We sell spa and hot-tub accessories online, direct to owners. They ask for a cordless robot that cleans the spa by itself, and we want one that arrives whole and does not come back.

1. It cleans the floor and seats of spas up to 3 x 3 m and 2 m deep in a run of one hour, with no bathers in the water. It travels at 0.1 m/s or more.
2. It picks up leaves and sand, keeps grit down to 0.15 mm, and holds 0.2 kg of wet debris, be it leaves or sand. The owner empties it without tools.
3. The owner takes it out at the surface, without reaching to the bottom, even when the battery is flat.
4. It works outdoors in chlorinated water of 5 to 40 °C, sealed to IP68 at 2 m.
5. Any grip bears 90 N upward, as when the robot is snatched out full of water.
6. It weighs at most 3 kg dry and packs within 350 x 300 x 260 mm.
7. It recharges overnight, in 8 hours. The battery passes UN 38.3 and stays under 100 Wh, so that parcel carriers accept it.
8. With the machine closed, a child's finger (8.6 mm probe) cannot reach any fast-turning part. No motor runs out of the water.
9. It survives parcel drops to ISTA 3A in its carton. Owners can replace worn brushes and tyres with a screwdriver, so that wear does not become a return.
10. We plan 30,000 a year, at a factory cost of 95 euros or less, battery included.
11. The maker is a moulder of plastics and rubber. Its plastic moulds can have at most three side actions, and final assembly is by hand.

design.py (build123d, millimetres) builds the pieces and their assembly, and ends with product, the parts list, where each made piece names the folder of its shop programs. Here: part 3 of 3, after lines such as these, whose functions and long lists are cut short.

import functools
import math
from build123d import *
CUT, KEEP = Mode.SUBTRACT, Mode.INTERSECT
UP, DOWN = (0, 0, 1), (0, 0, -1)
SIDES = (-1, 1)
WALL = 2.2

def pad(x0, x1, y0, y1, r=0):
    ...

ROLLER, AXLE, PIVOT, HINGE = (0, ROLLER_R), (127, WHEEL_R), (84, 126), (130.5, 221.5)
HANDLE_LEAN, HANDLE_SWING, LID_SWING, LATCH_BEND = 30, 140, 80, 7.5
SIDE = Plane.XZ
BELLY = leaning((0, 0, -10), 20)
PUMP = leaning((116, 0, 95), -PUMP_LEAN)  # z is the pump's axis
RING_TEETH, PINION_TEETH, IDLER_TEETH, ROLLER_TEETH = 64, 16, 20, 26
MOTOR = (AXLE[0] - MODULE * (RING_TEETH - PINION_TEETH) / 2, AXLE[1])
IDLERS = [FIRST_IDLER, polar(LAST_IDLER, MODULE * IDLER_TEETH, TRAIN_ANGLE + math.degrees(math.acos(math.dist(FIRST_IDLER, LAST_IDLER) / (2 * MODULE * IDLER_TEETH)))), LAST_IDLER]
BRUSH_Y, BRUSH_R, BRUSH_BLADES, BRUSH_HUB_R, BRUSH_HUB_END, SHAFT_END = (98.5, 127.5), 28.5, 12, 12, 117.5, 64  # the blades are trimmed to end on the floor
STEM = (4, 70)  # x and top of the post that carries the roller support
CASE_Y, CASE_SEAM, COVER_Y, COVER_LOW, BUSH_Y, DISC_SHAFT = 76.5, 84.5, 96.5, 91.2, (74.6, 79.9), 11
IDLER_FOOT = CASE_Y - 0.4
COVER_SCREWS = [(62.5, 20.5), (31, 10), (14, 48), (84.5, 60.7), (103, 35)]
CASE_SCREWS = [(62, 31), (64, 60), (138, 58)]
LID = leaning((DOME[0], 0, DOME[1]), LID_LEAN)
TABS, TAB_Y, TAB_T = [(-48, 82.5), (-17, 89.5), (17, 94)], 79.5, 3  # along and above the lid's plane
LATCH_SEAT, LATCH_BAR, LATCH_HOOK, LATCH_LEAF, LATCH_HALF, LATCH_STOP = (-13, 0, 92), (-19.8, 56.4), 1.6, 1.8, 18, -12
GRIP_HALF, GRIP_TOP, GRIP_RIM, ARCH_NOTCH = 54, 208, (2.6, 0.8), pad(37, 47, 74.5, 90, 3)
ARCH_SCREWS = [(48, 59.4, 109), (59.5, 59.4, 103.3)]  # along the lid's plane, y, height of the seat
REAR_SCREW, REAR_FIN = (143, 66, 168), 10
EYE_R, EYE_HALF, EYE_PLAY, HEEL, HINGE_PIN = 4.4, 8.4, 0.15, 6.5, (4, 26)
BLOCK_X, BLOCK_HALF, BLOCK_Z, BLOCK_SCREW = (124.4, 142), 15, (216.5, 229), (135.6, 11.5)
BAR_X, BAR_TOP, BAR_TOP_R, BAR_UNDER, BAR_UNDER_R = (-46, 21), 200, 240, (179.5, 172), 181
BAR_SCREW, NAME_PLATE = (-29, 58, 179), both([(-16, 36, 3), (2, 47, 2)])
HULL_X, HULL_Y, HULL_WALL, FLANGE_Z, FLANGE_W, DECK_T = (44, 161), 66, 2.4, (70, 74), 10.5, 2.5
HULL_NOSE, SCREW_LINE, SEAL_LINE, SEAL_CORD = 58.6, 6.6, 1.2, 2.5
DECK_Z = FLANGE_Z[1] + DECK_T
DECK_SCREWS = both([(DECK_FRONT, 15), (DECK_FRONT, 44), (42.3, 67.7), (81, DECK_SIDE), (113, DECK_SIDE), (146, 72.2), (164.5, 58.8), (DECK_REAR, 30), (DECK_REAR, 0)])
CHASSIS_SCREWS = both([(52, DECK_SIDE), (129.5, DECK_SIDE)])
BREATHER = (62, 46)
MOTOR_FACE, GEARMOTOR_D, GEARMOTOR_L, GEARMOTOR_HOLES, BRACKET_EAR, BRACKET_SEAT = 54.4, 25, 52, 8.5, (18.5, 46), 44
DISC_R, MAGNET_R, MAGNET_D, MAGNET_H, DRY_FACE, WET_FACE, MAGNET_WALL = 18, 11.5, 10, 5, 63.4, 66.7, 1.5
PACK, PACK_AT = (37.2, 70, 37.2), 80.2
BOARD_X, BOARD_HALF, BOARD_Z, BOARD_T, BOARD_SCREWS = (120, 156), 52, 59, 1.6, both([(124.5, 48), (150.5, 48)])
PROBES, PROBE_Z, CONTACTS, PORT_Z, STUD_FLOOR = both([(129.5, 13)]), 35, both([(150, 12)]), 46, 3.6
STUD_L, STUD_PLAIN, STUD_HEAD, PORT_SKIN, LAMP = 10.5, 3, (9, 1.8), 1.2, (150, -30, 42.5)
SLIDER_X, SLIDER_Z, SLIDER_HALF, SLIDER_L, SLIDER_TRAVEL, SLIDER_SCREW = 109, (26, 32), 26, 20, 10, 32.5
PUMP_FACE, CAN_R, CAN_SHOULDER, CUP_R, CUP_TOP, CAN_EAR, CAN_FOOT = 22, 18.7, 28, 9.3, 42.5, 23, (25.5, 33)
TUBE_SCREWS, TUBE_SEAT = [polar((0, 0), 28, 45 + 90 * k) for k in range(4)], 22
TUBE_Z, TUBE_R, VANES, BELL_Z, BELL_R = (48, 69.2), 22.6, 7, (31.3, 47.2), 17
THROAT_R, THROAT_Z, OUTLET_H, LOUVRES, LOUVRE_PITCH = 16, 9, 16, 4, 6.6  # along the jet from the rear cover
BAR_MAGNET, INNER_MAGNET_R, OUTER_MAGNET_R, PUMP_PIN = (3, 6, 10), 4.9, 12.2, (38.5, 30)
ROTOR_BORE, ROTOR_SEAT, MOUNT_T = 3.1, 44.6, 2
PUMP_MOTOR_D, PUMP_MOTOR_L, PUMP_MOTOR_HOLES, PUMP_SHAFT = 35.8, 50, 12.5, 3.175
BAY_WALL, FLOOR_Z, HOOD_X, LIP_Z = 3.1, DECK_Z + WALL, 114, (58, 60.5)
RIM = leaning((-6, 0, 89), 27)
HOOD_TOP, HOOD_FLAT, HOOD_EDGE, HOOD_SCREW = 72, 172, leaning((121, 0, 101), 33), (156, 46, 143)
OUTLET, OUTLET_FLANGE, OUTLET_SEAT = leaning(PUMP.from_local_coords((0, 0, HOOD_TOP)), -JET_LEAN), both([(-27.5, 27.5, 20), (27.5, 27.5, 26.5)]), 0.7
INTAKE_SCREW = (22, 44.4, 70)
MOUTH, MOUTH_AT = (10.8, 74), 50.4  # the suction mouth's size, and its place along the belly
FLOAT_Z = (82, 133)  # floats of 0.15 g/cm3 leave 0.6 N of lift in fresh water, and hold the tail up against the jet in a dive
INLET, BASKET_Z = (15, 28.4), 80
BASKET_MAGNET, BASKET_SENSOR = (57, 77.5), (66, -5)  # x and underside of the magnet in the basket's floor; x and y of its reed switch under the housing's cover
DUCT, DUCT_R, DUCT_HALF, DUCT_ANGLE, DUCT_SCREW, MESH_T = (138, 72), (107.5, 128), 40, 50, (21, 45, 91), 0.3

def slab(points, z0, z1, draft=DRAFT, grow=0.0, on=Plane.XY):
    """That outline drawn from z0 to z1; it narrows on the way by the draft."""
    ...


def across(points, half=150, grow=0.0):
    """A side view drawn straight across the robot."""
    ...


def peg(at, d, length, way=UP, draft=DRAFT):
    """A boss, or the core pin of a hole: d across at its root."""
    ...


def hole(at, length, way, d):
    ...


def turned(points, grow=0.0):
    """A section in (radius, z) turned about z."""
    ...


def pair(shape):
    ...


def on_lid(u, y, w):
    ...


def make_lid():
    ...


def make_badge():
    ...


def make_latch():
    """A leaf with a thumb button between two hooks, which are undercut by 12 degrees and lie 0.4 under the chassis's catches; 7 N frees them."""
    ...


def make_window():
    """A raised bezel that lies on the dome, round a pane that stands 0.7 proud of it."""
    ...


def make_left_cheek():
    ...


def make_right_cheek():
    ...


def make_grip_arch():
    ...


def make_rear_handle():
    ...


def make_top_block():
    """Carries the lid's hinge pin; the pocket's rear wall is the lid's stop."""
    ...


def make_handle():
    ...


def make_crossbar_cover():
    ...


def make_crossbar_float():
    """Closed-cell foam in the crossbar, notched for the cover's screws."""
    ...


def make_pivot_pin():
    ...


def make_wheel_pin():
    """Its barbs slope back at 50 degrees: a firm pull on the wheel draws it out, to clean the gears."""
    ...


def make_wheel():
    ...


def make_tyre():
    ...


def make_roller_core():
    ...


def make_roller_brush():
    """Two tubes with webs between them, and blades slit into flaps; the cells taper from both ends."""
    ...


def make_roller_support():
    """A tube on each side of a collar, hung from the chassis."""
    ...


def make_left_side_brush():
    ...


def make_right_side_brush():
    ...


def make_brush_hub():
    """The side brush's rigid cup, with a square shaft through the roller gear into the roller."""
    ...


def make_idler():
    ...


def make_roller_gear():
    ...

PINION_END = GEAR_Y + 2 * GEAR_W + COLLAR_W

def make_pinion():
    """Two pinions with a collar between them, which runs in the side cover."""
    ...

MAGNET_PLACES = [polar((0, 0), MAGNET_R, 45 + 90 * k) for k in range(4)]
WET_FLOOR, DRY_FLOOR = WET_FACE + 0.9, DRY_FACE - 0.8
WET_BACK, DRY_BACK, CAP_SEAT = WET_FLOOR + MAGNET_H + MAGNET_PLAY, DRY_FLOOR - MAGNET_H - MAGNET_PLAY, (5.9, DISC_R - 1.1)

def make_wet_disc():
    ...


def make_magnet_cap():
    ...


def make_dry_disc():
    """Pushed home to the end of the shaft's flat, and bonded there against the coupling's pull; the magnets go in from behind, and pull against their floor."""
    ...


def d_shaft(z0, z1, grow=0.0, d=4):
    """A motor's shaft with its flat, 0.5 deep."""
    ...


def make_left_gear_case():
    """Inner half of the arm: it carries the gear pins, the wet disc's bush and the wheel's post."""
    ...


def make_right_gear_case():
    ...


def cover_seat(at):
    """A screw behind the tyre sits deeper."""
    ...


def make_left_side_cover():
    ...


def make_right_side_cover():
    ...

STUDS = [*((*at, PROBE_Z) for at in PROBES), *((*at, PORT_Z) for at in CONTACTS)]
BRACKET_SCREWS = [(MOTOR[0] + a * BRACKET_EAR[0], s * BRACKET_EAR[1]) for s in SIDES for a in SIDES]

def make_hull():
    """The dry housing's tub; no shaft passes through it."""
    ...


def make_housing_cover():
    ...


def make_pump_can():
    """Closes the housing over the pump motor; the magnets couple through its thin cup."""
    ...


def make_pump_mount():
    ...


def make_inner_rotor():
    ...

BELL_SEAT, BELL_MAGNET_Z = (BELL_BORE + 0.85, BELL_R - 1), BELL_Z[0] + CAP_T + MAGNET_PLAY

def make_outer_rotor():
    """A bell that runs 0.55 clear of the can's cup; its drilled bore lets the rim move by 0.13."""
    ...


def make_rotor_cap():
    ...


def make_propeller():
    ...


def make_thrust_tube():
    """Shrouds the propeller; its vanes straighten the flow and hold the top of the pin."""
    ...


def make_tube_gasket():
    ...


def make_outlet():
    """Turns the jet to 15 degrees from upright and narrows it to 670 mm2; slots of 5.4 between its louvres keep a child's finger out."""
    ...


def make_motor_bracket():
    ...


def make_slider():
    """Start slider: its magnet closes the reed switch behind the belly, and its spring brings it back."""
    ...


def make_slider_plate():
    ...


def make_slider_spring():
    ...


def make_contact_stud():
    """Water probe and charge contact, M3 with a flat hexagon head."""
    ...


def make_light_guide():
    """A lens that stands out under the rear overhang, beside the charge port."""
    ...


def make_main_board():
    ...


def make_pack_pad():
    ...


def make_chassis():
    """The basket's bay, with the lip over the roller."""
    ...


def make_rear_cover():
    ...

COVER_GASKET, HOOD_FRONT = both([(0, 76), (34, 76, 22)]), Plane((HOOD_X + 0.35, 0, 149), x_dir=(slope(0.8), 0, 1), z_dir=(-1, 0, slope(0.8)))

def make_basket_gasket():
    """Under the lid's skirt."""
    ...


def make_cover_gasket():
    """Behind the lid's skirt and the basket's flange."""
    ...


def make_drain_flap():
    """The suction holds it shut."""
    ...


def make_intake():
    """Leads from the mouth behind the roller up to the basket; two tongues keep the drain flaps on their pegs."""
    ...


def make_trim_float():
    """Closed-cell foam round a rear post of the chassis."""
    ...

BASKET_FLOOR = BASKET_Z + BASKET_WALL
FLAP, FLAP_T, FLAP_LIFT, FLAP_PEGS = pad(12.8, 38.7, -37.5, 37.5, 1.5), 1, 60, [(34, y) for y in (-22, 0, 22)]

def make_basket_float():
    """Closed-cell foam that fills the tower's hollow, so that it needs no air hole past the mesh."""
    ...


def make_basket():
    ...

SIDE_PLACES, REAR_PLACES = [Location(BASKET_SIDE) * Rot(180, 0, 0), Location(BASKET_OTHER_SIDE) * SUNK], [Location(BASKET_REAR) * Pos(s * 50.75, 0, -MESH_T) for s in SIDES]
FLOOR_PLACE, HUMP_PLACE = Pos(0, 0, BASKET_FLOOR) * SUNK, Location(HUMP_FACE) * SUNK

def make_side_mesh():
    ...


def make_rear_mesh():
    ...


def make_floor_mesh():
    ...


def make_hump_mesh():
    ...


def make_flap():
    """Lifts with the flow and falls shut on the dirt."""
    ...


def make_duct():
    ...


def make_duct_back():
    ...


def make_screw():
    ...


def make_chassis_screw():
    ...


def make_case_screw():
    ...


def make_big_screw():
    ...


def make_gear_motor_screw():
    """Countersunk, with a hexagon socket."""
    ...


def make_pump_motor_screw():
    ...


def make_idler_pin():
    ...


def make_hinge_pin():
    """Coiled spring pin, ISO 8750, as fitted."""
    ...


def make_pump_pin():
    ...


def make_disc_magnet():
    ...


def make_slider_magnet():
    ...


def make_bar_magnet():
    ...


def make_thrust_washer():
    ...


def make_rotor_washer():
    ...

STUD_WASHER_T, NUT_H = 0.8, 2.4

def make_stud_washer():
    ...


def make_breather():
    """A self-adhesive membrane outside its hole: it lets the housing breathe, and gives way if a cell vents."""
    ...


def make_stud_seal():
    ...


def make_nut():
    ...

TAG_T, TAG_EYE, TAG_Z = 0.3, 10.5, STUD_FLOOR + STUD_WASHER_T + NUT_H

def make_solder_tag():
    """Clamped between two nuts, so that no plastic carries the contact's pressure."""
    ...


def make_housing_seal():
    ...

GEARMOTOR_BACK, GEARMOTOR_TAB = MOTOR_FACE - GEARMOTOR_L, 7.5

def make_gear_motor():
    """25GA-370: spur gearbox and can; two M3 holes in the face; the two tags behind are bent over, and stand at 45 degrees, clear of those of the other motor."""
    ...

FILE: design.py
def make_gear_motor_shaft():
    with BuildPart() as shaft:
        add([peg((0, 0, DRY_BACK), 4, DRY_BACK - MOTOR_FACE + 5.9, DOWN, 0), d_shaft(DRY_BACK, MOTOR_FACE + 9)])
    return shaft.part


PUMP_MOTOR_BACK, PUMP_MOTOR_TAB = PUMP_FACE - PUMP_MOTOR_L, 11.8

def make_pump_motor():
    """Can of size 540; two M3 holes in the face, two tags behind."""
    r, back = PUMP_MOTOR_D / 2, PUMP_MOTOR_BACK
    with BuildPart() as motor:
        add(turned([(0, back - 3), (6.5, back - 3), (6.5, back), (r - 0.5, back), (r - 0.5, back + 7), (r, back + 7), (r, PUMP_FACE, 0.9), (6.5, PUMP_FACE), (6.5, PUMP_FACE + 4.5), (1.61, PUMP_FACE + 4.5), (1.61, PUMP_FACE - 5.5), (0, PUMP_FACE - 5.5)]))
        add([slab(pad(s * PUMP_MOTOR_TAB - 0.2, s * PUMP_MOTOR_TAB + 0.2, -1.8, 1.8), back, back - 4.5, 0) for s in SIDES])
        add([hole((s * PUMP_MOTOR_HOLES, 0, PUMP_FACE), 3.6, DOWN, 3) for s in SIDES] + pair(slab(pad(-6, 6, r - 2, r), PUMP_FACE - 18, PUMP_FACE - 6, 0)), mode=CUT)
    return motor.part


def make_pump_motor_shaft():
    with BuildPart() as shaft:
        add([peg((0, 0, PUMP_FACE - 5.4), PUMP_SHAFT, BELL_Z[0] - 4 - PUMP_FACE + 5.4, UP, 0), d_shaft(PUMP_FACE + 4, PUMP_FACE + 13, 0, PUMP_SHAFT)])
    return shaft.part


def make_battery_pack():
    """Four 18650 cells with their protection board, in a sleeve."""
    with BuildPart() as pack:
        add(across(pad(-PACK[0] / 2, PACK[0] / 2, 0, PACK[2], 9.3), PACK[1] / 2))
    return pack.part


def make_reed_sensor():
    with BuildPart() as sensor:
        add(slab(pad(-2.3, 2.3, -9, 9, 0.5), 0, 4, 0))
    return sensor.part


POLE_PITCH, PLUG_END, PLUG_WIRE = 2.5, -11.5, 3
POWER_PITCH, POWER_END, POWER_WIRE = 3.96, -15.5, 4.5


def make_connector():
    half = POLE_PITCH / 2 + 2.45
    with BuildPart() as plug:
        add([slab(pad(-9.2, 2.3, -half, half), 0, 6.1, 0), slab(pad(PLUG_END, -9.2, 0.85 - half, half - 0.85), 0.9, 5.1, 0)])
        add([slab(pad(-2.2, 2.3, 1.2 - half, half - 1.2), 0, 6.1, 0), *pair(slab(pad(-9.2, -5.5, half - 2.4, half - 1.3), 5.3, 6.1, 0))], mode=CUT)
    return plug.part


def power_connector(poles):
    half = POWER_PITCH * (poles - 1) / 2 + 1.95
    with BuildPart() as plug:
        add([slab(pad(-2.5, 2, -half, half), 0, 8.5, 0), slab(pad(POWER_END, -2.5, -half, half), 0.6, 7.6, 0), slab(pad(POWER_END + 2, -2.5, -2, 2), 7.6, 10.5, 0)])
    return plug.part


def make_pump_connector():
    return power_connector(2)


def make_battery_connector():
    return power_connector(3)


# ---- Assembly ----

BOARD_CENTRE, PLUG_X, POWER_X = sum(BOARD_X) / 2, 132.5, 136
PLUGS = {"left motor": -40, "probes": -31.4, "reed": -22.8, "charge": -14.2, "basket": -5.6, "right motor": 40}  # y on the board
PUMP_PLUG, BATTERY_PLUG, REED_Y = 16.6, 28.4, 9
SLIDER_Y = SLIDER_L / 2 - SLIDER_HALF
WHEEL_TURNS = {-1: 0, 1: 180}
GEARS = [(MOTOR, PINION_TEETH), *((at, IDLER_TEETH) for at in IDLERS), (ROLLER, ROLLER_TEETH)]


def gear_turns(side):
    """How far pinion, idlers and roller gear stand turned, to mesh with the wheel."""
    turns = [180 + (WHEEL_TURNS[side] - 180) * RING_TEETH / PINION_TEETH]
    for (a, a_teeth), (b, b_teeth) in zip(GEARS, GEARS[1:]):
        line = math.degrees(math.atan2(b[1] - a[1], b[0] - a[0]))
        turns.append((line + 180 + 180 / b_teeth - (turns[-1] - line) * a_teeth / b_teeth) % (360 / b_teeth))
    return turns


def at_side(side, at, turn=0.0):
    """Places a piece of the drive on the left (-1) or the right (1)."""
    return Location(Plane((at[0], 0, at[1]), x_dir=(1, 0, 0), z_dir=(0, side, 0))) * Rot(0, 0, -side * turn)


def facing(at, way):
    return Location(Plane(at, z_dir=way))


def way(vector):
    return [round(v, 5) for v in vector]


def copies(name, count, group=0):
    """The names of that many copies; group 1 is the right side's."""
    return [f"{name}-{count * group + k + 1}" for k in range(count)]


def put(names, side, travel=40):
    return {"put": [names] if isinstance(names, str) else names, "from": way(side), "travel": travel}


def built(name, first, *steps):
    """A group that is built aside on its first pieces."""
    return {"group": name, "steps": [{"put": [first] if isinstance(first, str) else first}, *steps]}


def made(folder, material, finish, **more):
    return {"folder": folder, "material": material, "finish": finish, **more}


def wire(colour, *points, d=1.2):
    """A wire in the dry housing, through those points: AWG 26, or AWG 20 where it is 1.8 across."""
    at = [Vector(p) for p in points]
    heading = [at[1] - at[0], *((b - a).normalized() + (c - b).normalized() for a, b, c in zip(at, at[1:], at[2:])), at[-1] - at[-2]]
    return {"d": d, "finish": f"{colour} plastic", "through": [["frame", way(p), way(h.normalized())] for p, h in zip(at, heading)]}


def pole(y, k):
    """Where a wire leaves the plug at that y: k poles from its middle."""
    return [(PLUG_X + PLUG_END - run, y + k * POLE_PITCH, BOARD_Z + BOARD_T + PLUG_WIRE) for run in (0, 1.5)]


def power_pole(y, k):
    return [(POWER_X + POWER_END - run, y + k * POWER_PITCH, BOARD_Z + BOARD_T + POWER_WIRE) for run in (0, 1.5)]


def tag_eye(stud):
    return stud[0] - TAG_EYE, stud[1], stud[2] + TAG_Z + TAG_T


if __name__ == "__main__":
    HERE, LEFT, ON_PUMP, FLIP = Location(), Location(SIDE), Location(PUMP), Rot(180, 0, 0)
    HANDLE = Location((PIVOT[0], 0, PIVOT[1]), (0, HANDLE_LEAN, 0))
    STATORS = [at_side(s, MOTOR, 90 + 90 * s) for s in SIDES]
    DRIVES = [at_side(s, MOTOR, gear_turns(s)[0]) for s in SIDES]
    ROLLERS = [at_side(s, ROLLER, gear_turns(s)[-1]) for s in SIDES]
    WHEELS = [at_side(s, AXLE, WHEEL_TURNS[s]) for s in SIDES]
    PACK_PLACE, SLIDER_PLACE, BOARD_TOP = Location(BELLY) * Pos(PACK_AT, 0, HULL_WALL), Pos(SLIDER_X, SLIDER_Y, SLIDER_Z[0]), BOARD_Z + BOARD_T
    screw, chassis_screw, case_screw, big_screw, gear_motor_screw, pump_motor_screw = make_screw(), make_chassis_screw(), make_case_screw(), make_big_screw(), make_gear_motor_screw(), make_pump_motor_screw()
    stud, stud_seal, stud_washer, tag, nut, plug = make_contact_stud(), make_stud_seal(), make_stud_washer(), make_solder_tag(), make_nut(), make_connector()
    gear_motor, gear_motor_shaft, bracket, dry_disc, disc_magnet, bar_magnet = make_gear_motor(), make_gear_motor_shaft(), make_motor_bracket(), make_dry_disc(), make_disc_magnet(), make_bar_magnet()
    wet_disc, magnet_cap, washer, pinion, idler_pin, idler, roller_gear = make_wet_disc(), make_magnet_cap(), make_thrust_washer(), make_pinion(), make_idler_pin(), make_idler(), make_roller_gear()
    wheel, tyre, wheel_pin, pivot_pin, roller_core, roller_brush, brush_hub = make_wheel(), make_tyre(), make_wheel_pin(), make_pivot_pin(), make_roller_core(), make_roller_brush(), make_brush_hub()
    trim_float, drain_flap, side_mesh, rear_mesh = make_trim_float(), make_drain_flap(), make_side_mesh(), make_rear_mesh()
    assembly = Compound(children=[
        HERE * make_hull(),  # Hull-1
        *[Pos(*at) * stud for at in STUDS],  # Contact stud
        *[Pos(x, y, z + 0.575) * stud_seal for x, y, z in STUDS],  # Stud seal
        *[Pos(x, y, z + STUD_FLOOR) * stud_washer for x, y, z in STUDS],  # Stud washer
        *[Pos(x, y, z + TAG_Z) * Rot(0, 0, 180) * tag for x, y, z in STUDS],  # Solder tag
        *[Pos(x, y, z + TAG_Z + rise) * nut for rise in (-NUT_H, TAG_T) for x, y, z in STUDS],  # Nut
        Pos(CONTACTS[0][0], 0, PORT_Z + PORT_SKIN) * disc_magnet,  # Port magnet-1
        Pos(*LAMP) * make_light_guide(),  # Light guide-1
        SLIDER_PLACE * make_slider(),  # Start slider-1
        SLIDER_PLACE * Pos(0, 0, 2.5) * make_slider_magnet(),  # Slider magnet-1
        SLIDER_PLACE * facing((0, SLIDER_L / 2, 3), (0, 1, 0)) * make_slider_spring(),  # Slider spring-1
        Pos(SLIDER_X, 0, SLIDER_Z[0]) * make_slider_plate(),  # Slider plate-1
        *[Pos(SLIDER_X, s * SLIDER_SCREW, SLIDER_Z[0] - WALL) * FLIP * screw for s in SIDES],  # Slider screw
        Pos(SLIDER_X, REED_Y, SLIDER_Z[1] + WALL) * make_reed_sensor(),  # Reed sensor-1
        PACK_PLACE * make_battery_pack(),  # Battery pack-1
        PACK_PLACE * Pos(0, 0, PACK[2]) * make_pack_pad(),  # Pack pad-1
        *[place * gear_motor for place in STATORS],  # Gear motor
        *[place * gear_motor_shaft for place in DRIVES],  # Gear motor shaft
        *[place * bracket for place in STATORS],  # Motor bracket
        *[place * Pos(s * GEARMOTOR_HOLES, 0, MOTOR_FACE + 2.4) * gear_motor_screw for place in STATORS for s in SIDES],  # Gear motor screw
        *[Pos(*at, BRACKET_SEAT + 2.4) * screw for at in BRACKET_SCREWS],  # Bracket screw
        *[place * dry_disc for place in DRIVES],  # Dry disc
        *[place * Pos(*at, DRY_FLOOR - MAGNET_H) * disc_magnet for place in DRIVES for at in MAGNET_PLACES],  # Dry magnet
        Pos(BOARD_CENTRE, 0, BOARD_Z) * make_main_board(),  # Main board-1
        *[Pos(PLUG_X, y, BOARD_TOP) * plug for y in PLUGS.values()],  # Connector
        Pos(POWER_X, PUMP_PLUG, BOARD_TOP) * make_pump_connector(),  # Pump connector-1
        Pos(POWER_X, BATTERY_PLUG, BOARD_TOP) * make_battery_connector(),  # Battery connector-1
        *[Pos(*at, BOARD_TOP) * screw for at in BOARD_SCREWS],  # Board screw
        Pos(0, 0, FLANGE_Z[1] - 0.38 * SEAL_CORD) * make_housing_seal(),  # Housing seal-1
        HERE * make_housing_cover(),  # Housing cover-1
        Pos(*BREATHER, DECK_Z) * make_breather(),  # Vent membrane-1
        Pos(*BASKET_SENSOR, FLANGE_Z[1] - 4) * Rot(0, 0, 90) * make_reed_sensor(),  # Basket sensor-1
        *[Pos(*at, DECK_Z) * screw for at in DECK_SCREWS],  # Housing screw
        ON_PUMP * make_pump_motor(),  # Pump motor-1
        ON_PUMP * make_pump_motor_shaft(),  # Pump motor shaft-1
        ON_PUMP * make_pump_mount(),  # Pump mount-1
        *[ON_PUMP * Pos(s * PUMP_MOTOR_HOLES, 0, PUMP_FACE + MOUNT_T) * pump_motor_screw for s in SIDES],  # Pump motor screw
        *[ON_PUMP * Pos(0, s * CAN_EAR, PUMP_FACE) * FLIP * screw for s in SIDES],  # Mount screw
        ON_PUMP * make_inner_rotor(),  # Inner rotor-1
        *[ON_PUMP * Rot(0, 0, 90 * k) * Pos(INNER_MAGNET_R, 0, BELL_Z[0]) * bar_magnet for k in range(4)],  # Inner magnet
        ON_PUMP * make_pump_can(),  # Pump can-1
        ON_PUMP * Pos(0, 0, PUMP_PIN[0]) * make_pump_pin(),  # Pump pin-1
        ON_PUMP * Pos(0, 0, ROTOR_SEAT) * make_rotor_washer(),  # Rotor washer-1
        ON_PUMP * make_outer_rotor(),  # Outer rotor-1
        *[ON_PUMP * Rot(0, 0, 90 * k) * Pos(OUTER_MAGNET_R, 0, BELL_MAGNET_Z) * bar_magnet for k in range(4)],  # Outer magnet
        ON_PUMP * make_rotor_cap(),  # Rotor cap-1
        ON_PUMP * make_propeller(),  # Propeller-1
        ON_PUMP * make_thrust_tube(),  # Thrust tube-1
        ON_PUMP * Pos(0, 0, TUBE_Z[1]) * make_tube_gasket(),  # Tube gasket-1
        *[ON_PUMP * Pos(*at, TUBE_SEAT + 2.4) * screw for at in TUBE_SCREWS],  # Tube screw
        LEFT * make_left_gear_case(),  # Left gear case-1
        LEFT * make_right_gear_case(),  # Right gear case-1
        *[at_side(s, at) * Pos(0, 0, CASE_Y + WALL) * case_screw for s in SIDES for at in CASE_SCREWS],  # Case screw
        *[place * wet_disc for place in DRIVES],  # Wet disc
        *[place * Pos(*at, WET_FLOOR) * disc_magnet for place in DRIVES for at in MAGNET_PLACES],  # Wet magnet
        *[place * magnet_cap for place in DRIVES],  # Magnet cap
        *[place * Pos(0, 0, BUSH_Y[1]) * washer for place in STATORS],  # Thrust washer
        *[place * pinion for place in DRIVES],  # Pinion
        *[place * Pos(0, 0, PINION_END) * big_screw for place in DRIVES],  # Pinion screw
        *[at_side(s, at) * Pos(0, 0, IDLER_FOOT) * idler_pin for s in SIDES for at in IDLERS],  # Idler pin
        *[at_side(s, at, turn) * idler for s in SIDES for at, turn in zip(IDLERS, gear_turns(s)[1:])],  # Idler gear
        *[place * roller_gear for place in ROLLERS],  # Roller gear
        LEFT * make_left_side_cover(),  # Left side cover-1
        LEFT * make_right_side_cover(),  # Right side cover-1
        *[at_side(s, at) * Pos(0, 0, cover_seat(at)) * screw for s in SIDES for at in COVER_SCREWS],  # Side cover screw
        *[place * wheel for place in WHEELS],  # Wheel
        *[place * tyre for place in WHEELS],  # Tyre
        *[place * wheel_pin for place in WHEELS],  # Wheel pin
        at_side(-1, ROLLER) * make_roller_support(),  # Roller support-1
        Pos(STEM[0], 0, STEM[1] + WALL) * screw,  # Support screw-1
        *[place * roller_core for place in ROLLERS],  # Roller core
        *[place * roller_brush for place in ROLLERS],  # Roller brush
        *[place * brush_hub for place in ROLLERS],  # Brush hub
        ROLLERS[0] * make_left_side_brush(),  # Left side brush-1
        ROLLERS[1] * make_right_side_brush(),  # Right side brush-1
        *[place * Pos(0, 0, SHAFT_END + 3) * big_screw for place in ROLLERS],  # Brush screw
        HERE * make_chassis(),  # Chassis-1
        *[Pos(*at, FLOOR_Z) * chassis_screw for at in CHASSIS_SCREWS],  # Chassis screw
        *[Pos(0, 0, DECK_Z - FLAP_T * (s > 0)) * Rot(90 - 90 * s, 0, 0) * drain_flap for s in SIDES],  # Drain flap
        HERE * make_intake(),  # Intake-1
        *[Pos(INTAKE_SCREW[0], s * INTAKE_SCREW[1], INTAKE_SCREW[2] - WALL) * FLIP * screw for s in SIDES],  # Intake screw
        *[Pos(HOOD_SCREW[0], s * HOOD_SCREW[1], FLOAT_Z[s > 0]) * Rot(90 + 90 * s, 0, 0) * trim_float for s in SIDES],  # Trim float
        HERE * make_rear_cover(),  # Rear cover-1
        HERE * make_outlet(),  # Outlet nozzle-1
        Location(HOOD_FRONT) * make_cover_gasket(),  # Cover gasket-1
        *[Pos(HOOD_SCREW[0], s * HOOD_SCREW[1], HOOD_SCREW[2] + WALL) * screw for s in SIDES],  # Rear cover screw
        HERE * make_rear_handle(),  # Rear handle-1
        *[Pos(REAR_SCREW[0], s * REAR_SCREW[1], REAR_SCREW[2] + 2.4) * big_screw for s in SIDES],  # Rear handle screw
        HERE * make_top_block(),  # Top block-1
        *[Pos(BLOCK_SCREW[0], s * BLOCK_SCREW[1], BLOCK_Z[0] - 2.4) * FLIP * screw for s in SIDES],  # Block screw
        facing((HINGE[0], -HINGE_PIN[1] / 2, HINGE[1]), (0, 1, 0)) * make_hinge_pin(),  # Hinge pin-1
        HERE * make_basket(),  # Basket-1
        HERE * make_basket_float(),  # Basket float-1
        Pos(BASKET_MAGNET[0], 0, BASKET_MAGNET[1]) * make_slider_magnet(),  # Basket magnet-1
        *[place * side_mesh for place in SIDE_PLACES],  # Side mesh
        *[place * rear_mesh for place in REAR_PLACES],  # Rear mesh
        FLOOR_PLACE * make_floor_mesh(),  # Floor mesh-1
        HUMP_PLACE * make_hump_mesh(),  # Hump mesh-1
        Location(RIM.offset(WALL)) * make_basket_gasket(),  # Basket gasket-1
        Pos(0, 0, BASKET_FLOOR) * make_flap(),  # Inlet flap-1
        HERE * make_duct(),  # Duct-1
        HERE * make_duct_back(),  # Duct back-1
        *[Pos(DUCT_SCREW[0], s * DUCT_SCREW[1], DUCT_SCREW[2] + WALL) * screw for s in SIDES],  # Duct screw
        HERE * make_lid(),  # Lid-1
        HERE * make_window(),  # Window-1
        HERE * make_badge(),  # Badge-1
        HERE * make_latch(),  # Latch-1
        facing(Vector(LATCH_SEAT) - LID.z_dir * 2.4, -LID.z_dir) * screw,  # Latch screw-1
        HERE * make_left_cheek(),  # Left cheek-1
        HERE * make_right_cheek(),  # Right cheek-1
        *[facing(on_lid(u, s * TAB_Y, w - TAB_T), -LID.z_dir) * screw for s in SIDES for u, w in TABS],  # Cheek screw
        HERE * make_grip_arch(),  # Grip arch-1
        *[facing(on_lid(u, s * y, w - WALL), -LID.z_dir) * screw for s in SIDES for u, y, w in ARCH_SCREWS],  # Arch screw
        HANDLE * make_handle(),  # Float handle-1
        HANDLE * make_crossbar_float(),  # Crossbar float-1
        HANDLE * make_crossbar_cover(),  # Crossbar cover-1
        *[HANDLE * facing((BAR_SCREW[0] + WALL, s * BAR_SCREW[1], BAR_SCREW[2]), (1, 0, 0)) * screw for s in SIDES],  # Crossbar screw
        *[at_side(s, PIVOT) * pivot_pin for s in SIDES],  # Pivot pin
    ])

    GREY, MID, SILVER, YELLOW, BLACK, WHITE = "#55555a plastic", "#626266 plastic", "#9a9a9c plastic", "#e8e628 plastic", "black plastic", "white plastic"
    ACETAL, STAINLESS = "acetal (POM)", {"material": "stainless steel 316", "finish": "stainless steel"}
    SCREW, BIG_SCREW = ({"bought": size, **STAINLESS} for size in ("TAPPING 2.9x9.5", "TAPPING 3.5x13"))
    MAGNET = {"material": "neodymium", "finish": "nickel"}
    DISC_MAGNET = {"bought": "neodymium disc magnet 10 x 5, N42, nickel plated", "grams": 2.95, **MAGNET}
    MESHES = [*copies("Side mesh", 2), *copies("Rear mesh", 2), "Floor mesh-1", "Hump mesh-1"]
    SOCKETS = [*copies("Connector", len(PLUGS)), "Pump connector-1", "Battery connector-1"]
    GEARMOTOR, PUMP_MOTOR = "brushed DC gear motor 25 x 52 mm, 7.4 V, 100 rpm, 0.12 N m, output in ball bearings for 40 N along the shaft, with suppression capacitors", "brushed DC motor 545, 7.4 V, 4000 rpm, 0.03 N m, 2.4 A, shaft with a flat, with suppression capacitors"
    tapped = lambda x, z, depth: [{"male": False, "d": 3, "pitch": 0.5, "from": [s * x, 0, z], "to": [s * x, 0, z - depth]} for s in SIDES]
    HANDS = [("left", 0, -1), ("right", 1, 1)]
    PUMP_WAY, LID_WAY, BAR_WAY, REAR = PUMP.z_dir, LID.z_dir, Plane(HANDLE).x_dir, Vector(1, 0, 0)
    GRIPS = [("Float handle-1", (HANDLE * Pos(-12, 0, BAR_UNDER[1] + 3)).position), ("Grip arch-1", (105, 0, 214)), ("Rear handle-1", (143, 0, GRIP_TOP + 3))]
    hinge = lambda name, at, **more: {"name": name, "type": "hinge", "on": "frame", "moves": name, "at": [at[0], 0, at[1]], "axis": [0, -1, 0], **more}
    train = lambda hand, k: [(f"{hand} pinion", f"Pinion-{k + 1}"), *((f"{hand} idler {n + 1}", copy) for n, copy in enumerate(copies("Idler gear", 3, k))), (f"{hand} roller", f"Roller gear-{k + 1}")]

    def motor_steps(hand, k, s):
        out = (0, s, 0)
        return [built(f"{hand} dry disc", f"Dry disc-{k + 1}", put(copies("Dry magnet", 4, k), (0, -s, 0), 10)),
                built(f"{hand} motor", [f"Gear motor-{k + 1}", f"Gear motor shaft-{k + 1}"], put(f"Motor bracket-{k + 1}", out, 25), put(copies("Gear motor screw", 2, k), out, 15), put(f"@{hand} dry disc", out, 15)),
                put(f"@{hand} motor", UP, 60)]

    def gear_steps(hand, k, s):
        out, back, name = (0, s, 0), (0, -s, 0), hand.capitalize()
        return [built(f"{hand} wet disc", f"Wet disc-{k + 1}", put(copies("Wet magnet", 4, k), out), put(f"Magnet cap-{k + 1}", out)),
                built(f"{hand} arm", f"{name} gear case-1", put(f"@{hand} wet disc", back), put(copies("Idler pin", 3, k), out)),
                put(f"@{hand} arm", out), put(copies("Case screw", 3, k), out, 50), put(f"Thrust washer-{k + 1}", out, 50), *(put(copy, out, 50) for _, copy in train(hand, k)[::-1]),
                put(f"Pinion screw-{k + 1}", out), put(f"{name} side cover-1", out), put(copies("Side cover screw", 5, k), out)]

    def wheel_steps(hand, k, s):
        out = (0, s, 0)
        return [built(f"{hand} side brush", f"Brush hub-{k + 1}", put(f"{hand.capitalize()} side brush-1", out)), put(f"@{hand} side brush", out, 70), put(f"Brush screw-{k + 1}", out, 80),
                built(f"{hand} wheel", f"Wheel-{k + 1}", put(f"Tyre-{k + 1}", out)), put(f"@{hand} wheel", out, 50), put(f"Wheel pin-{k + 1}", out, 45)]

    def motor_wires(hand, s):
        y, x, z = PLUGS[f"{hand} motor"], *MOTOR
        tab = GEARMOTOR_TAB * math.sqrt(0.5)
        return [wire("red", *pole(y, -s / 2), (114.5, s * 33, 60.5), (113.5, s * 12, 57), (109, s * 1.5, 56.5), (x - s * tab + 3.5, s * 1.3, z + tab + 1), (x - s * tab, s * 1.3, z + tab)),
                wire("black", *pole(y, s / 2), (114, s * 37, 58), (113, s * 12, 48), (109, s * 1.5, 44.5), (x + s * tab + 3.5, s * 1.3, z - tab - 1), (x + s * tab, s * 1.3, z - tab))]

    product = {
        "name": "Cordless underwater spa cleaning robot",
        "yearly": 30000,
        "pieces": {
            "Lid": made("lid", "ASA", GREY), "Window": made("window", "PC", "clear"), "Badge": made("badge", "ABS", "chrome"), "Latch": made("latch", ACETAL, GREY),
            "Left cheek": made("left_cheek", "ASA", GREY), "Right cheek": made("right_cheek", "ASA", GREY), "Grip arch": made("grip_arch", "ASA", GREY),
            "Rear handle": made("rear_handle", "ASA", YELLOW), "Top block": made("top_block", "ASA", GREY), "Rear cover": made("rear_cover", "ASA", MID), "Outlet nozzle": made("outlet", "ASA", MID),
            "Float handle": made("handle", "ASA", GREY), "Crossbar cover": made("crossbar_cover", "ASA", YELLOW), "Crossbar float": made("crossbar_float", "foam", "white foam"), "Pivot pin": made("pivot_pin", ACETAL, SILVER),
            "Chassis": made("chassis", "ABS", MID), "Intake": made("intake", "ABS", MID), "Trim float": made("trim_float", "foam", "white foam"),
            "Hull": made("hull", "ABS", MID), "Housing cover": made("housing_cover", "ABS", MID), "Pump can": made("pump_can", "ABS", MID), "Pump mount": made("pump_mount", "PA6-GF30", BLACK),
            "Motor bracket": made("motor_bracket", "PA6-GF30", BLACK), "Pack pad": made("pack_pad", "foam", "black foam"), "Main board": made("main_board", "FR4", "green plastic"),
            "Contact stud": made("contact_stud", "stainless steel 316", "stainless steel", threads=[{"male": True, "d": 3, "pitch": 0.5, "from": [0, 0, STUD_L], "to": [0, 0, STUD_PLAIN]}]),
            "Light guide": made("light_guide", "PC", "clear"), "Start slider": made("slider", "ASA", YELLOW), "Slider plate": made("slider_plate", "ABS", MID), "Slider spring": made("slider_spring", "stainless steel 316", "stainless steel"),
            "Inner rotor": made("inner_rotor", "PA6-GF30", BLACK), "Outer rotor": made("outer_rotor", ACETAL, WHITE), "Rotor cap": made("rotor_cap", ACETAL, WHITE), "Propeller": made("propeller", "PP-GF30", BLACK), "Thrust tube": made("thrust_tube", "ABS", MID),
            "Dry disc": made("dry_disc", "PA6-GF30", BLACK), "Wet disc": made("wet_disc", ACETAL, WHITE), "Magnet cap": made("magnet_cap", ACETAL, WHITE),
            "Pinion": made("pinion", ACETAL, WHITE), "Idler gear": made("idler", ACETAL, WHITE), "Roller gear": made("roller_gear", ACETAL, WHITE),
            "Left gear case": made("left_gear_case", "ABS", MID), "Right gear case": made("right_gear_case", "ABS", MID), "Left side cover": made("left_side_cover", "ABS", MID), "Right side cover": made("right_side_cover", "ABS", MID),
            "Wheel": made("wheel", ACETAL, SILVER), "Tyre": made("tyre", "rubber EPDM", "black rubber"), "Wheel pin": made("wheel_pin", ACETAL, SILVER),
            "Roller support": made("roller_support", ACETAL, BLACK), "Roller core": made("roller_core", "ABS", BLACK), "Roller brush": made("roller_brush", "rubber EPDM", "black rubber"), "Brush hub": made("brush_hub", ACETAL, BLACK),
            "Left side brush": made("left_side_brush", "rubber EPDM", "black rubber"), "Right side brush": made("right_side_brush", "rubber EPDM", "black rubber"),
            "Basket": made("basket", "ABS", BLACK), "Basket float": made("basket_float", "foam", "white foam"), "Duct": made("duct", "PC", "clear"), "Duct back": made("duct_back", "PC", "clear"), "Inlet flap": made("flap", "silicone", "white rubber"),
            **{f"{place.capitalize()} mesh": made(f"{place}_mesh", "fabric", "light grey plastic") for place in ("side", "rear", "floor", "hump")},
            **{f"{place.capitalize()} gasket": made(f"{place}_gasket", "foam", "black foam") for place in ("basket", "cover", "tube")}, "Drain flap": made("drain_flap", "silicone", "white rubber"),
            **{f"{place} screw": SCREW for place in ("Slider", "Bracket", "Board", "Housing", "Mount", "Tube", "Side cover", "Support", "Rear cover", "Block", "Duct", "Latch", "Cheek", "Arch", "Crossbar", "Intake")},
            "Pinion screw": BIG_SCREW, "Brush screw": BIG_SCREW, "Rear handle screw": BIG_SCREW, "Rotor washer": {"bought": "ISO7089 M3", **STAINLESS},
            "Gear motor screw": {"bought": "ISO10642 M3x6", **STAINLESS}, "Pump motor screw": {"bought": "ISO7045 M3x5", **STAINLESS},  # both come with a patch of thread lock
            "Chassis screw": {"bought": "TAPPING 2.9x13", **STAINLESS}, "Case screw": {"bought": "TAPPING 3.5x9.5", **STAINLESS}, "Nut": {"bought": "ISO4032 M3", **STAINLESS},
            "Stud washer": {"bought": "large washer ISO 7093 M3, 9 x 0.8, stainless", "grams": 0.35, **STAINLESS},
            "Idler pin": {"bought": "ISO2338 4x14", **STAINLESS}, "Hinge pin": {"bought": "coiled spring pin ISO 8750 4 x 26, stainless", "grams": 1.6, **STAINLESS}, "Pump pin": {"bought": "ISO2338 3x30", **STAINLESS},
            "Dry magnet": DISC_MAGNET, "Wet magnet": DISC_MAGNET, "Port magnet": DISC_MAGNET,
            **{f"{place} magnet": {"bought": "MAGNET 8x3", **MAGNET} for place in ("Slider", "Basket")},  # potted in their pockets with epoxy, which keeps the water off them
            **{f"{place} magnet": {"bought": "neodymium block magnet 10 x 6 x 3, N38, nickel plated", "grams": 1.35, **MAGNET} for place in ("Inner", "Outer")},
            "Stud seal": {"bought": "ORING 3x1.5", "material": "rubber EPDM"}, "Housing seal": {"bought": "O-ring 150 x 2.5, EPDM, 50 Shore A", "material": "rubber EPDM", "finish": "black rubber", "grams": 2.7},
            "Thrust washer": {"bought": "shim ring DIN 988 11 x 17 x 0.5, stainless", "grams": 0.5, **STAINLESS},
            "Vent membrane": {"bought": "self-adhesive vent 19 mm, ePTFE on a polyester backing, IP68 to 2 m, bursting outward at 0.5 bar", "material": "PET", "finish": WHITE, "grams": 0.1},
            "Solder tag": {"bought": "solder tag M3, straight", "material": "brass, tinned", "finish": "tinned", "grams": 0.1},
            "Gear motor": {"bought": GEARMOTOR, "material": "steel", "finish": "zinc steel", "grams": 88, "threads": tapped(GEARMOTOR_HOLES, MOTOR_FACE, 5)},
            "Gear motor shaft": {"bought": GEARMOTOR, "material": "steel", "finish": "steel", "grams": 2},
            "Pump motor": {"bought": PUMP_MOTOR, "material": "steel", "finish": "zinc steel", "grams": 158, "threads": tapped(PUMP_MOTOR_HOLES, PUMP_FACE, 3.6)},
            "Pump motor shaft": {"bought": PUMP_MOTOR, "material": "steel", "finish": "steel", "grams": 1},
            "Battery pack": {"bought": "Li-ion battery pack 2S2P 18650, 7.4 V 6 Ah, 10 A, with protection board, fuse and thermistor", "material": "cells in a PVC sleeve", "finish": "blue plastic", "grams": 200},
            **{f"{place} sensor": {"bought": "reed switch in a flat case, 10 W, 25 to 30 AT, with two leads", "material": "plastic", "finish": BLACK, "grams": 1} for place in ("Reed", "Basket")},
            "Connector": {"bought": "JST XH side-entry header with keyed plug, 2 poles, 3 A", "material": "PA66", "finish": WHITE, "grams": 0.5},
            "Pump connector": {"bought": "JST VH side-entry header with keyed plug, 2 poles, 10 A", "material": "PA66", "finish": WHITE, "grams": 1.3},
            "Battery connector": {"bought": "JST VH side-entry header with keyed plug, 3 poles, 10 A", "material": "PA66", "finish": WHITE, "grams": 1.9},
        },

        "bodies": {
            "frame": [],
            "lid": ["Lid-1", "Window-1", "Badge-1", "Latch-1", "Latch screw-1", "Left cheek-1", "Right cheek-1", "Grip arch-1", *copies("Cheek screw", 6), *copies("Arch screw", 4), *copies("Pivot pin", 2)],
            "handle": ["Float handle-1", "Crossbar cover-1", "Crossbar float-1", *copies("Crossbar screw", 2)],
            "slider": ["Start slider-1", "Slider magnet-1"],
            "propeller": ["Pump motor shaft-1", "Inner rotor-1", "Outer rotor-1", "Rotor cap-1", "Propeller-1", *copies("Inner magnet", 4), *copies("Outer magnet", 4)],
            **{f"{hand} wheel": [f"Wheel-{k + 1}", f"Tyre-{k + 1}"] for hand, k, s in HANDS},
            **{f"{hand} pinion": [*(f"{name}-{k + 1}" for name in ("Gear motor shaft", "Dry disc", "Wet disc", "Magnet cap", "Pinion", "Pinion screw")), *copies("Dry magnet", 4, k), *copies("Wet magnet", 4, k)] for hand, k, s in HANDS},
            **{body: [copy] for hand, k, s in HANDS for body, copy in train(hand, k)[1:-1]},
            **{f"{hand} roller": [*(f"{name}-{k + 1}" for name in ("Roller gear", "Brush hub", "Roller core", "Roller brush", "Brush screw")), f"{hand.capitalize()} side brush-1"] for hand, k, s in HANDS},
        },
        "joins": [
            ["Light guide-1", "Hull-1", "glue"], ["Reed sensor-1", "Hull-1", "glue"], ["Slider magnet-1", "Start slider-1", "glue"], ["Pack pad-1", "Battery pack-1", "glue"],
            ["Port magnet-1", "Hull-1", "glue"], ["Vent membrane-1", "Housing cover-1", "glue"], ["Basket sensor-1", "Housing cover-1", "glue"], ["Outlet nozzle-1", "Rear cover-1", "glue"],
            ["Tube gasket-1", "Thrust tube-1", "glue"], ["Cover gasket-1", "Rear cover-1", "glue"], ["Basket gasket-1", "Basket-1", "glue"],
            *([plug, "Main board-1", "solder"] for plug in SOCKETS),
            ["Pump can-1", "Housing cover-1", "weld"], ["Pump pin-1", "Pump can-1", "press"], ["Inner rotor-1", "Pump motor shaft-1", "glue"], ["Rotor cap-1", "Outer rotor-1", "weld"], ["Propeller-1", "Outer rotor-1", "press"],  # welds of plastics are ultrasonic; what melts is drawn as moulded
            *([magnet, "Inner rotor-1", "glue"] for magnet in copies("Inner magnet", 4)), ["Inner magnet-1", "Outer magnet-1", "magnet"],  # the magnets of each coupling never touch: they pull across the housing's wall
            *(join for hand, k, s in HANDS for join in [
                [f"Dry disc-{k + 1}", f"Gear motor shaft-{k + 1}", "glue"], *([magnet, f"Dry disc-{k + 1}", "glue"] for magnet in copies("Dry magnet", 4, k)),
                [f"Magnet cap-{k + 1}", f"Wet disc-{k + 1}", "weld"], [f"Dry magnet-{4 * k + 1}", f"Wet magnet-{4 * k + 1}", "magnet"],
                *([pin, f"{hand.capitalize()} gear case-1", "press"] for pin in copies("Idler pin", 3, k)), [f"Thrust washer-{k + 1}", f"{hand.capitalize()} gear case-1", "glue"],
                [f"Wheel pin-{k + 1}", f"{hand.capitalize()} gear case-1", "snap"], [f"Pivot pin-{k + 1}", f"{hand.capitalize()} cheek-1", "snap"],
                [f"Roller brush-{k + 1}", f"Roller core-{k + 1}", "press"], [f"{hand.capitalize()} side brush-1", f"Brush hub-{k + 1}", "press"],  # the rubber, like the tyres, is stretched over keys
                [f"Trim float-{k + 1}", "Chassis-1", "press"], [f"Drain flap-{k + 1}", "Chassis-1", "press"]]),
            ["Hinge pin-1", "Top block-1", "press"], ["Window-1", "Lid-1", "glue"], ["Badge-1", "Lid-1", "glue"],
            ["Basket float-1", "Basket-1", "glue"], ["Basket magnet-1", "Basket-1", "glue"],
            ["Basket-1", "Chassis-1", "rests"], *(["Basket-1", mesh, "overmould"] for mesh in MESHES),
            ["Duct back-1", "Duct-1", "weld"],
        ],
        "joints": [
            *(hinge(f"{hand} wheel", AXLE) for hand, k, s in HANDS),
            *(hinge(body, at) for hand, k, s in HANDS for (body, _), (at, _) in zip(train(hand, k), GEARS)),
            {"name": "propeller", "type": "hinge", "on": "frame", "moves": "propeller", "at": way(PUMP.origin), "axis": way(PUMP_WAY)},
            hinge("lid", HINGE, axis=[0, 1, 0], range=[0, LID_SWING], after={"latch": LATCH_BEND}, holds_by=["Hinge pin-1", "Grip arch-1"]),
            hinge("handle", PIVOT, on="lid", range=[0, HANDLE_SWING], holds_by="load"),  # its float swings it in the water; on land it lies against either stop
            {"name": "slider", "type": "slide", "on": "frame", "moves": "slider", "at": [SLIDER_X, SLIDER_Y, SLIDER_Z[0]], "axis": [0, 1, 0], "range": [0, SLIDER_TRAVEL]},
        ],
        "limbs": [{"name": "latch", "of": "Latch-1", "box": [[-30, -20, 50], [-14, 20, 85]], "at": [-16.8, 0, 85], "axis": [0, -1, 0], "range": [0, LATCH_BEND]},
                  {"name": "flap", "of": "Inlet flap-1", "box": [[12, -38, -1], [INLET[1], 38, 2]], "at": [INLET[1], 0, BASKET_FLOOR + FLAP_T / 2], "axis": [0, 1, 0], "range": [0, FLAP_LIFT]}],
        "stops": [
            {"joint": "lid", "at": 0, "between": ["Lid-1", "Chassis-1"]}, {"joint": "lid", "at": LID_SWING, "between": ["Grip arch-1", "Top block-1"]},
            *({"joint": "handle", "at": at, "between": ["Float handle-1", "Left cheek-1"]} for at in (0, HANDLE_SWING)),
            *({"joint": "slider", "at": at, "between": ["Start slider-1", "Hull-1"]} for at in (0, SLIDER_TRAVEL)),
        ],
        "springs": [{"copy": "Slider spring-1", "from": ["slider", [SLIDER_X, SLIDER_Y + SLIDER_L / 2, SLIDER_Z[0] + 3]], "to": ["frame", [SLIDER_X, SLIDER_HALF, SLIDER_Z[0] + 3]]}],
        "couples": [
            *({"follows": f"{hand} pinion", "drive": f"{hand} wheel", "ratio": RING_TEETH / PINION_TEETH, "between": [f"Pinion-{k + 1}", f"Wheel-{k + 1}"]} for hand, k, s in HANDS),
            *({"follows": b[0], "drive": a[0], "ratio": -za / zb, "between": [b[1], a[1]]} for hand, k, s in HANDS for a, b, (_, za), (_, zb) in zip(train(hand, k), train(hand, k)[1:], GEARS, GEARS[1:])),
        ],
        "rolls": {"along": [-1, 0, 0], "wheels": [[f"{hand} wheel", f"Tyre-{k + 1}"] for hand, k, s in HANDS], "driven_by": "left wheel"},  # each side has its own motor; the nose rides on the rollers, whose rims run 1.39 times as fast and scrub
        "drives": [
            *({"joint": f"{hand} wheel", "by": [f"Gear motor-{k + 1}", f"Gear motor shaft-{k + 1}"], "rated": 0.4, "peak": 0.6, "speed": 150, "brake": False} for hand, k, s in HANDS),  # the magnets slip at the peak
            {"joint": "propeller", "by": ["Pump motor-1", "Pump motor shaft-1"], "rated": 0.03, "peak": 0.06, "speed": 24000, "brake": False},  # here too
        ],
        "tools": [{"on": "Basket-1", "at": [55, 0, BASKET_FLOOR], "payload_kg": 0.2}],
        # Rails: the pack gives 7.4 V, 3.2 A (5.6 A with all three couplings slipping) through J1 (10 A) and fuse F1 (8 A); U1 makes 3.3 V, 0.05 A for the controller U2 and the motion sensor U5; the charge contacts bring 8.4 V, 1.5 A through J2, a switch and a MOSFET of 0.02 ohm that blocks as soon as the current turns back.
        # Gear motors, 0.4 A each (0.6 at the peak): H-bridges U3 and U4, with shunts, through J3 and J4. Pump motor, 2.4 A (4.4 at the peak): MOSFET Q1 with its diode and shunt, through J5 (10 A); U2 starts it softly, reads the shunt against 0.55 V (27 mA a count) and cuts it at 3.5 A.
        # Water probes: J6; reed switches of the slider and the basket: J7 and J8; the pack's thermistor: J1; all read by U2, which tells tilt, turn and the bump at a wall from U5. There is no brake, encoder or stop button: out of water, or with the pack at 60 degrees, U2 cuts all drives, and without the basket the pump.
        # The leads are drawn on their shortest way; those of the pump and of the basket's reed switch have a loop of 100 mm, to be plugged in before the cover goes on
        "cables": [
            *(wire(colour, *power_pole(BATTERY_PLUG, k), (108, 27 + 3 * k, 65.6), (97, 25 + 2.2 * k, 65.8), (86, 24 + 2.2 * k, 62.6), (79.5, 24 + 2.2 * k, 56.3), d=1.8) for colour, k in (("red", -1), ("yellow", 0), ("black", 1))),
            *motor_wires("left", -1), *motor_wires("right", 1),
            wire("red", *power_pole(PUMP_PLUG, 0.5), (113, 15.5, 61.5), (111, 8, 60.5), PUMP.from_local_coords((PUMP_MOTOR_TAB, 1.8, PUMP_MOTOR_BACK - 3.5)), d=1.8),
            wire("black", *power_pole(PUMP_PLUG, -0.5), (112, 17.5, 64.2), (100, 16, 66), (92, 8.5, 69.5), PUMP.from_local_coords((-PUMP_MOTOR_TAB, 1.8, PUMP_MOTOR_BACK - 3.5)), d=1.8),
            wire("white", *pole(PLUGS["probes"], 0.5), (116, -28, 59), (116.5, -21, 52), (118.6, -14, 47), tag_eye(STUDS[1])),
            wire("white", *pole(PLUGS["probes"], -0.5), (116, -31.5, 57), (115.5, -20, 50), (116.5, 3, 50), (118.6, 11.5, 47), tag_eye(STUDS[0])),
            wire("grey", *pole(PLUGS["reed"], 0.5), (115.5, -20.5, 58), (113.5, -19, 46), (111, -9, 37.5), (SLIDER_X + 1, REED_Y - 9, SLIDER_Z[1] + WALL + 2)),
            wire("grey", *pole(PLUGS["reed"], -0.5), (115, -24, 57), (112, -22, 44), (108.5, -10, 36.6), (SLIDER_X - 1, REED_Y - 9, SLIDER_Z[1] + WALL + 2)),
            wire("red", *pole(PLUGS["charge"], 0.5), (116.5, -12, 59.5), (120, -8, 55), (131, 6, 54.5), tag_eye(STUDS[2])),
            wire("black", *pole(PLUGS["charge"], -0.5), (116, -15.5, 59.5), (120, -14.5, 55), (131, -12.5, 54.5), tag_eye(STUDS[3])),
            wire("grey", *pole(PLUGS["basket"], 0.5), (117.3, -6, 60.2), (107, -9.6, 62.5), (97, -10, 66.8), (85, -7, 70.5), (BASKET_SENSOR[0] + 9, BASKET_SENSOR[1] + 1, FLANGE_Z[1] - 2)),
            wire("grey", *pole(PLUGS["basket"], -0.5), (117.1, -8.4, 60.2), (107, -12, 62.5), (97, -12.4, 66.8), (85, -9.4, 70.5), (BASKET_SENSOR[0] + 9, BASKET_SENSOR[1] - 1, FLANGE_Z[1] - 2)),
        ],
        "order": [
            {"put": ["Hull-1"]},
            put(copies("Stud seal", 4), DOWN), put(copies("Contact stud", 4), DOWN, 50), put(copies("Stud washer", 4), UP), put(copies("Nut", 4), UP), put(copies("Solder tag", 4), UP), put(copies("Nut", 4, 1), UP),
            put("Port magnet-1", UP), put("Light guide-1", DOWN, 50),
            built("slider", "Start slider-1", put("Slider magnet-1", UP, 10)), put("@slider", DOWN), put("Slider spring-1", DOWN), put("Slider plate-1", DOWN), put(copies("Slider screw", 2), DOWN),
            put("Reed sensor-1", UP, 50), put("Battery pack-1", UP, 70), put("Pack pad-1", UP),
            *(step for side in HANDS for step in motor_steps(*side)), put(copies("Bracket screw", 4), UP, 45),
            built("board", "Main board-1", put(SOCKETS, UP, 15)), put("@board", UP), put(copies("Board screw", 4), UP), put("Housing seal-1", UP, 10),
            built("inner rotor", "Inner rotor-1", put(copies("Inner magnet", 4), PUMP_WAY, 20)),
            built("pump motor", ["Pump motor-1", "Pump motor shaft-1"], put("Pump mount-1", PUMP_WAY), put(copies("Pump motor screw", 2), PUMP_WAY), put("@inner rotor", PUMP_WAY)),
            built("housing cover", "Housing cover-1", put("Pump can-1", PUMP_WAY, 20), put("Pump pin-1", PUMP_WAY), put("Vent membrane-1", UP, 10), put("Basket sensor-1", DOWN, 50), put("@pump motor", -PUMP_WAY, 100), put(copies("Mount screw", 2), -PUMP_WAY, 100)),
            put("@housing cover", UP), put(copies("Housing screw", len(DECK_SCREWS)), UP, 100),
            *(step for side in HANDS for step in gear_steps(*side)),
            put("Chassis-1", UP, 110), put(copies("Chassis screw", 4), UP, 110), put(copies("Drain flap", 2), DOWN, 80), put("Intake-1", DOWN, 80), put(copies("Intake screw", 2), DOWN, 80),
            put(copies("Trim float", 2), UP, 90),
            built("outer rotor", "Outer rotor-1", put(copies("Outer magnet", 4), -PUMP_WAY, 20), put("Rotor cap-1", -PUMP_WAY, 10), put("Propeller-1", PUMP_WAY, 20)),
            put("Rotor washer-1", PUMP_WAY), put("@outer rotor", PUMP_WAY, 60), put("Thrust tube-1", PUMP_WAY, 80), put(copies("Tube screw", 4), PUMP_WAY, 90), put("Tube gasket-1", PUMP_WAY, 20),
            built("rear cover", "Rear cover-1", put("Outlet nozzle-1", PUMP_WAY, 20), put("Cover gasket-1", -REAR, 20)), put("@rear cover", PUMP_WAY, 90), put(copies("Rear cover screw", 2), UP, 60),
            built("rear handle", "Rear handle-1", put("Top block-1", UP, 20), put(copies("Block screw", 2), DOWN, 90)), put("@rear handle", UP, 70), put(copies("Rear handle screw", 2), UP, 80),
            *(built(f"{hand} roller", f"Roller core-{k + 1}", put(f"Roller brush-{k + 1}", (0, s, 0), 80)) for hand, k, s in HANDS),
            built("rollers", "Roller support-1", *(put(f"@{hand} roller", (0, s, 0), 60) for hand, k, s in HANDS)), put("@rollers", DOWN, 80), put("Support screw-1", UP, 170),
            *(step for side in HANDS for step in wheel_steps(*side)),
            built("duct", "Duct-1", put("Duct back-1", REAR)),
            built("basket", MESHES, put("Basket-1", DOWN, 100), put("Basket float-1", DOWN, 100), put("Basket magnet-1", DOWN, 20), put("Basket gasket-1", RIM.z_dir, 60), put("Inlet flap-1", UP, 100), put("@duct", UP, 100), put(copies("Duct screw", 2), UP, 100)),
            {"put": ["@basket"], "path": [[0, 0, 10], [-30, 0, 120]]},
            built("handle", "Float handle-1", put("Crossbar float-1", BAR_WAY, 80), put("Crossbar cover-1", BAR_WAY, 70), put(copies("Crossbar screw", 2), BAR_WAY, 80),
                  *(step for hand, k, s in HANDS for step in (put(f"{hand.capitalize()} cheek-1", (0, -s, 0), 30), put(f"Pivot pin-{k + 1}", (0, s, 0))))),
            built("lid", "Lid-1", put("Window-1", LID_WAY), put("Badge-1", -REAR), put("Latch-1", -LID_WAY, 60), put("Latch screw-1", -LID_WAY, 60), put("Grip arch-1", LID_WAY, 60), put(copies("Arch screw", 4), -LID_WAY, 90),
                  {"put": ["@handle"], "path": [way(LID_WAY * -40), [200, 0, 0]]}, put(copies("Cheek screw", 6), -LID_WAY, 130)),
            {"put": ["@lid"], "turn": {"at": [HINGE[0], 0, HINGE[1]], "axis": [0, 1, 0], "angle": 30}, "from": [-0.6, 0, 0.8], "travel": 250}, put("Hinge pin-1", (0, -1, 0), 60),
        ],
        "show": [
            {"move": {"slider": SLIDER_TRAVEL}, "seconds": 0.3}, {"move": {"slider": 0, "handle": HANDLE_SWING}, "seconds": 1}, {"move": {"handle": 20, "propeller": 720, "flap": FLAP_LIFT}, "seconds": 0.8},
            {"move": {"left wheel": 360, "right wheel": 360, "propeller": 5760}, "seconds": 2.4, "steady": True},
            {"move": {"latch": LATCH_BEND, "handle": 0, "flap": 0}, "seconds": 0.3}, {"move": {"lid": 60}, "seconds": 0.8}, {"move": {"lid": 0}, "seconds": 0.7}, {"move": {"latch": 0}, "seconds": 0.2},
        ],
        "spec": {"size": [None, 255, None], "grams": 2500, "volts": 7.4, "watts": 24, "run_hours": 1, "ip": 68, "depth_m": 2, "use": "outdoor, wet", "celsius": [5, 40],
                 "loads": [{"on": copy, "newtons": 90, "way": way(UP), "at": way(at)} for copy, at in GRIPS],  # snatched out of the spa, full of water
                 "flows": [{"of": "water", "bar": 0.05, "in": way(BELLY.from_local_coords((MOUTH_AT, 0, 6))), "out": way(OUTLET.from_local_coords((0, 0, OUTLET_H - 3))), "open": {"flap": FLAP_LIFT}}]},
    }
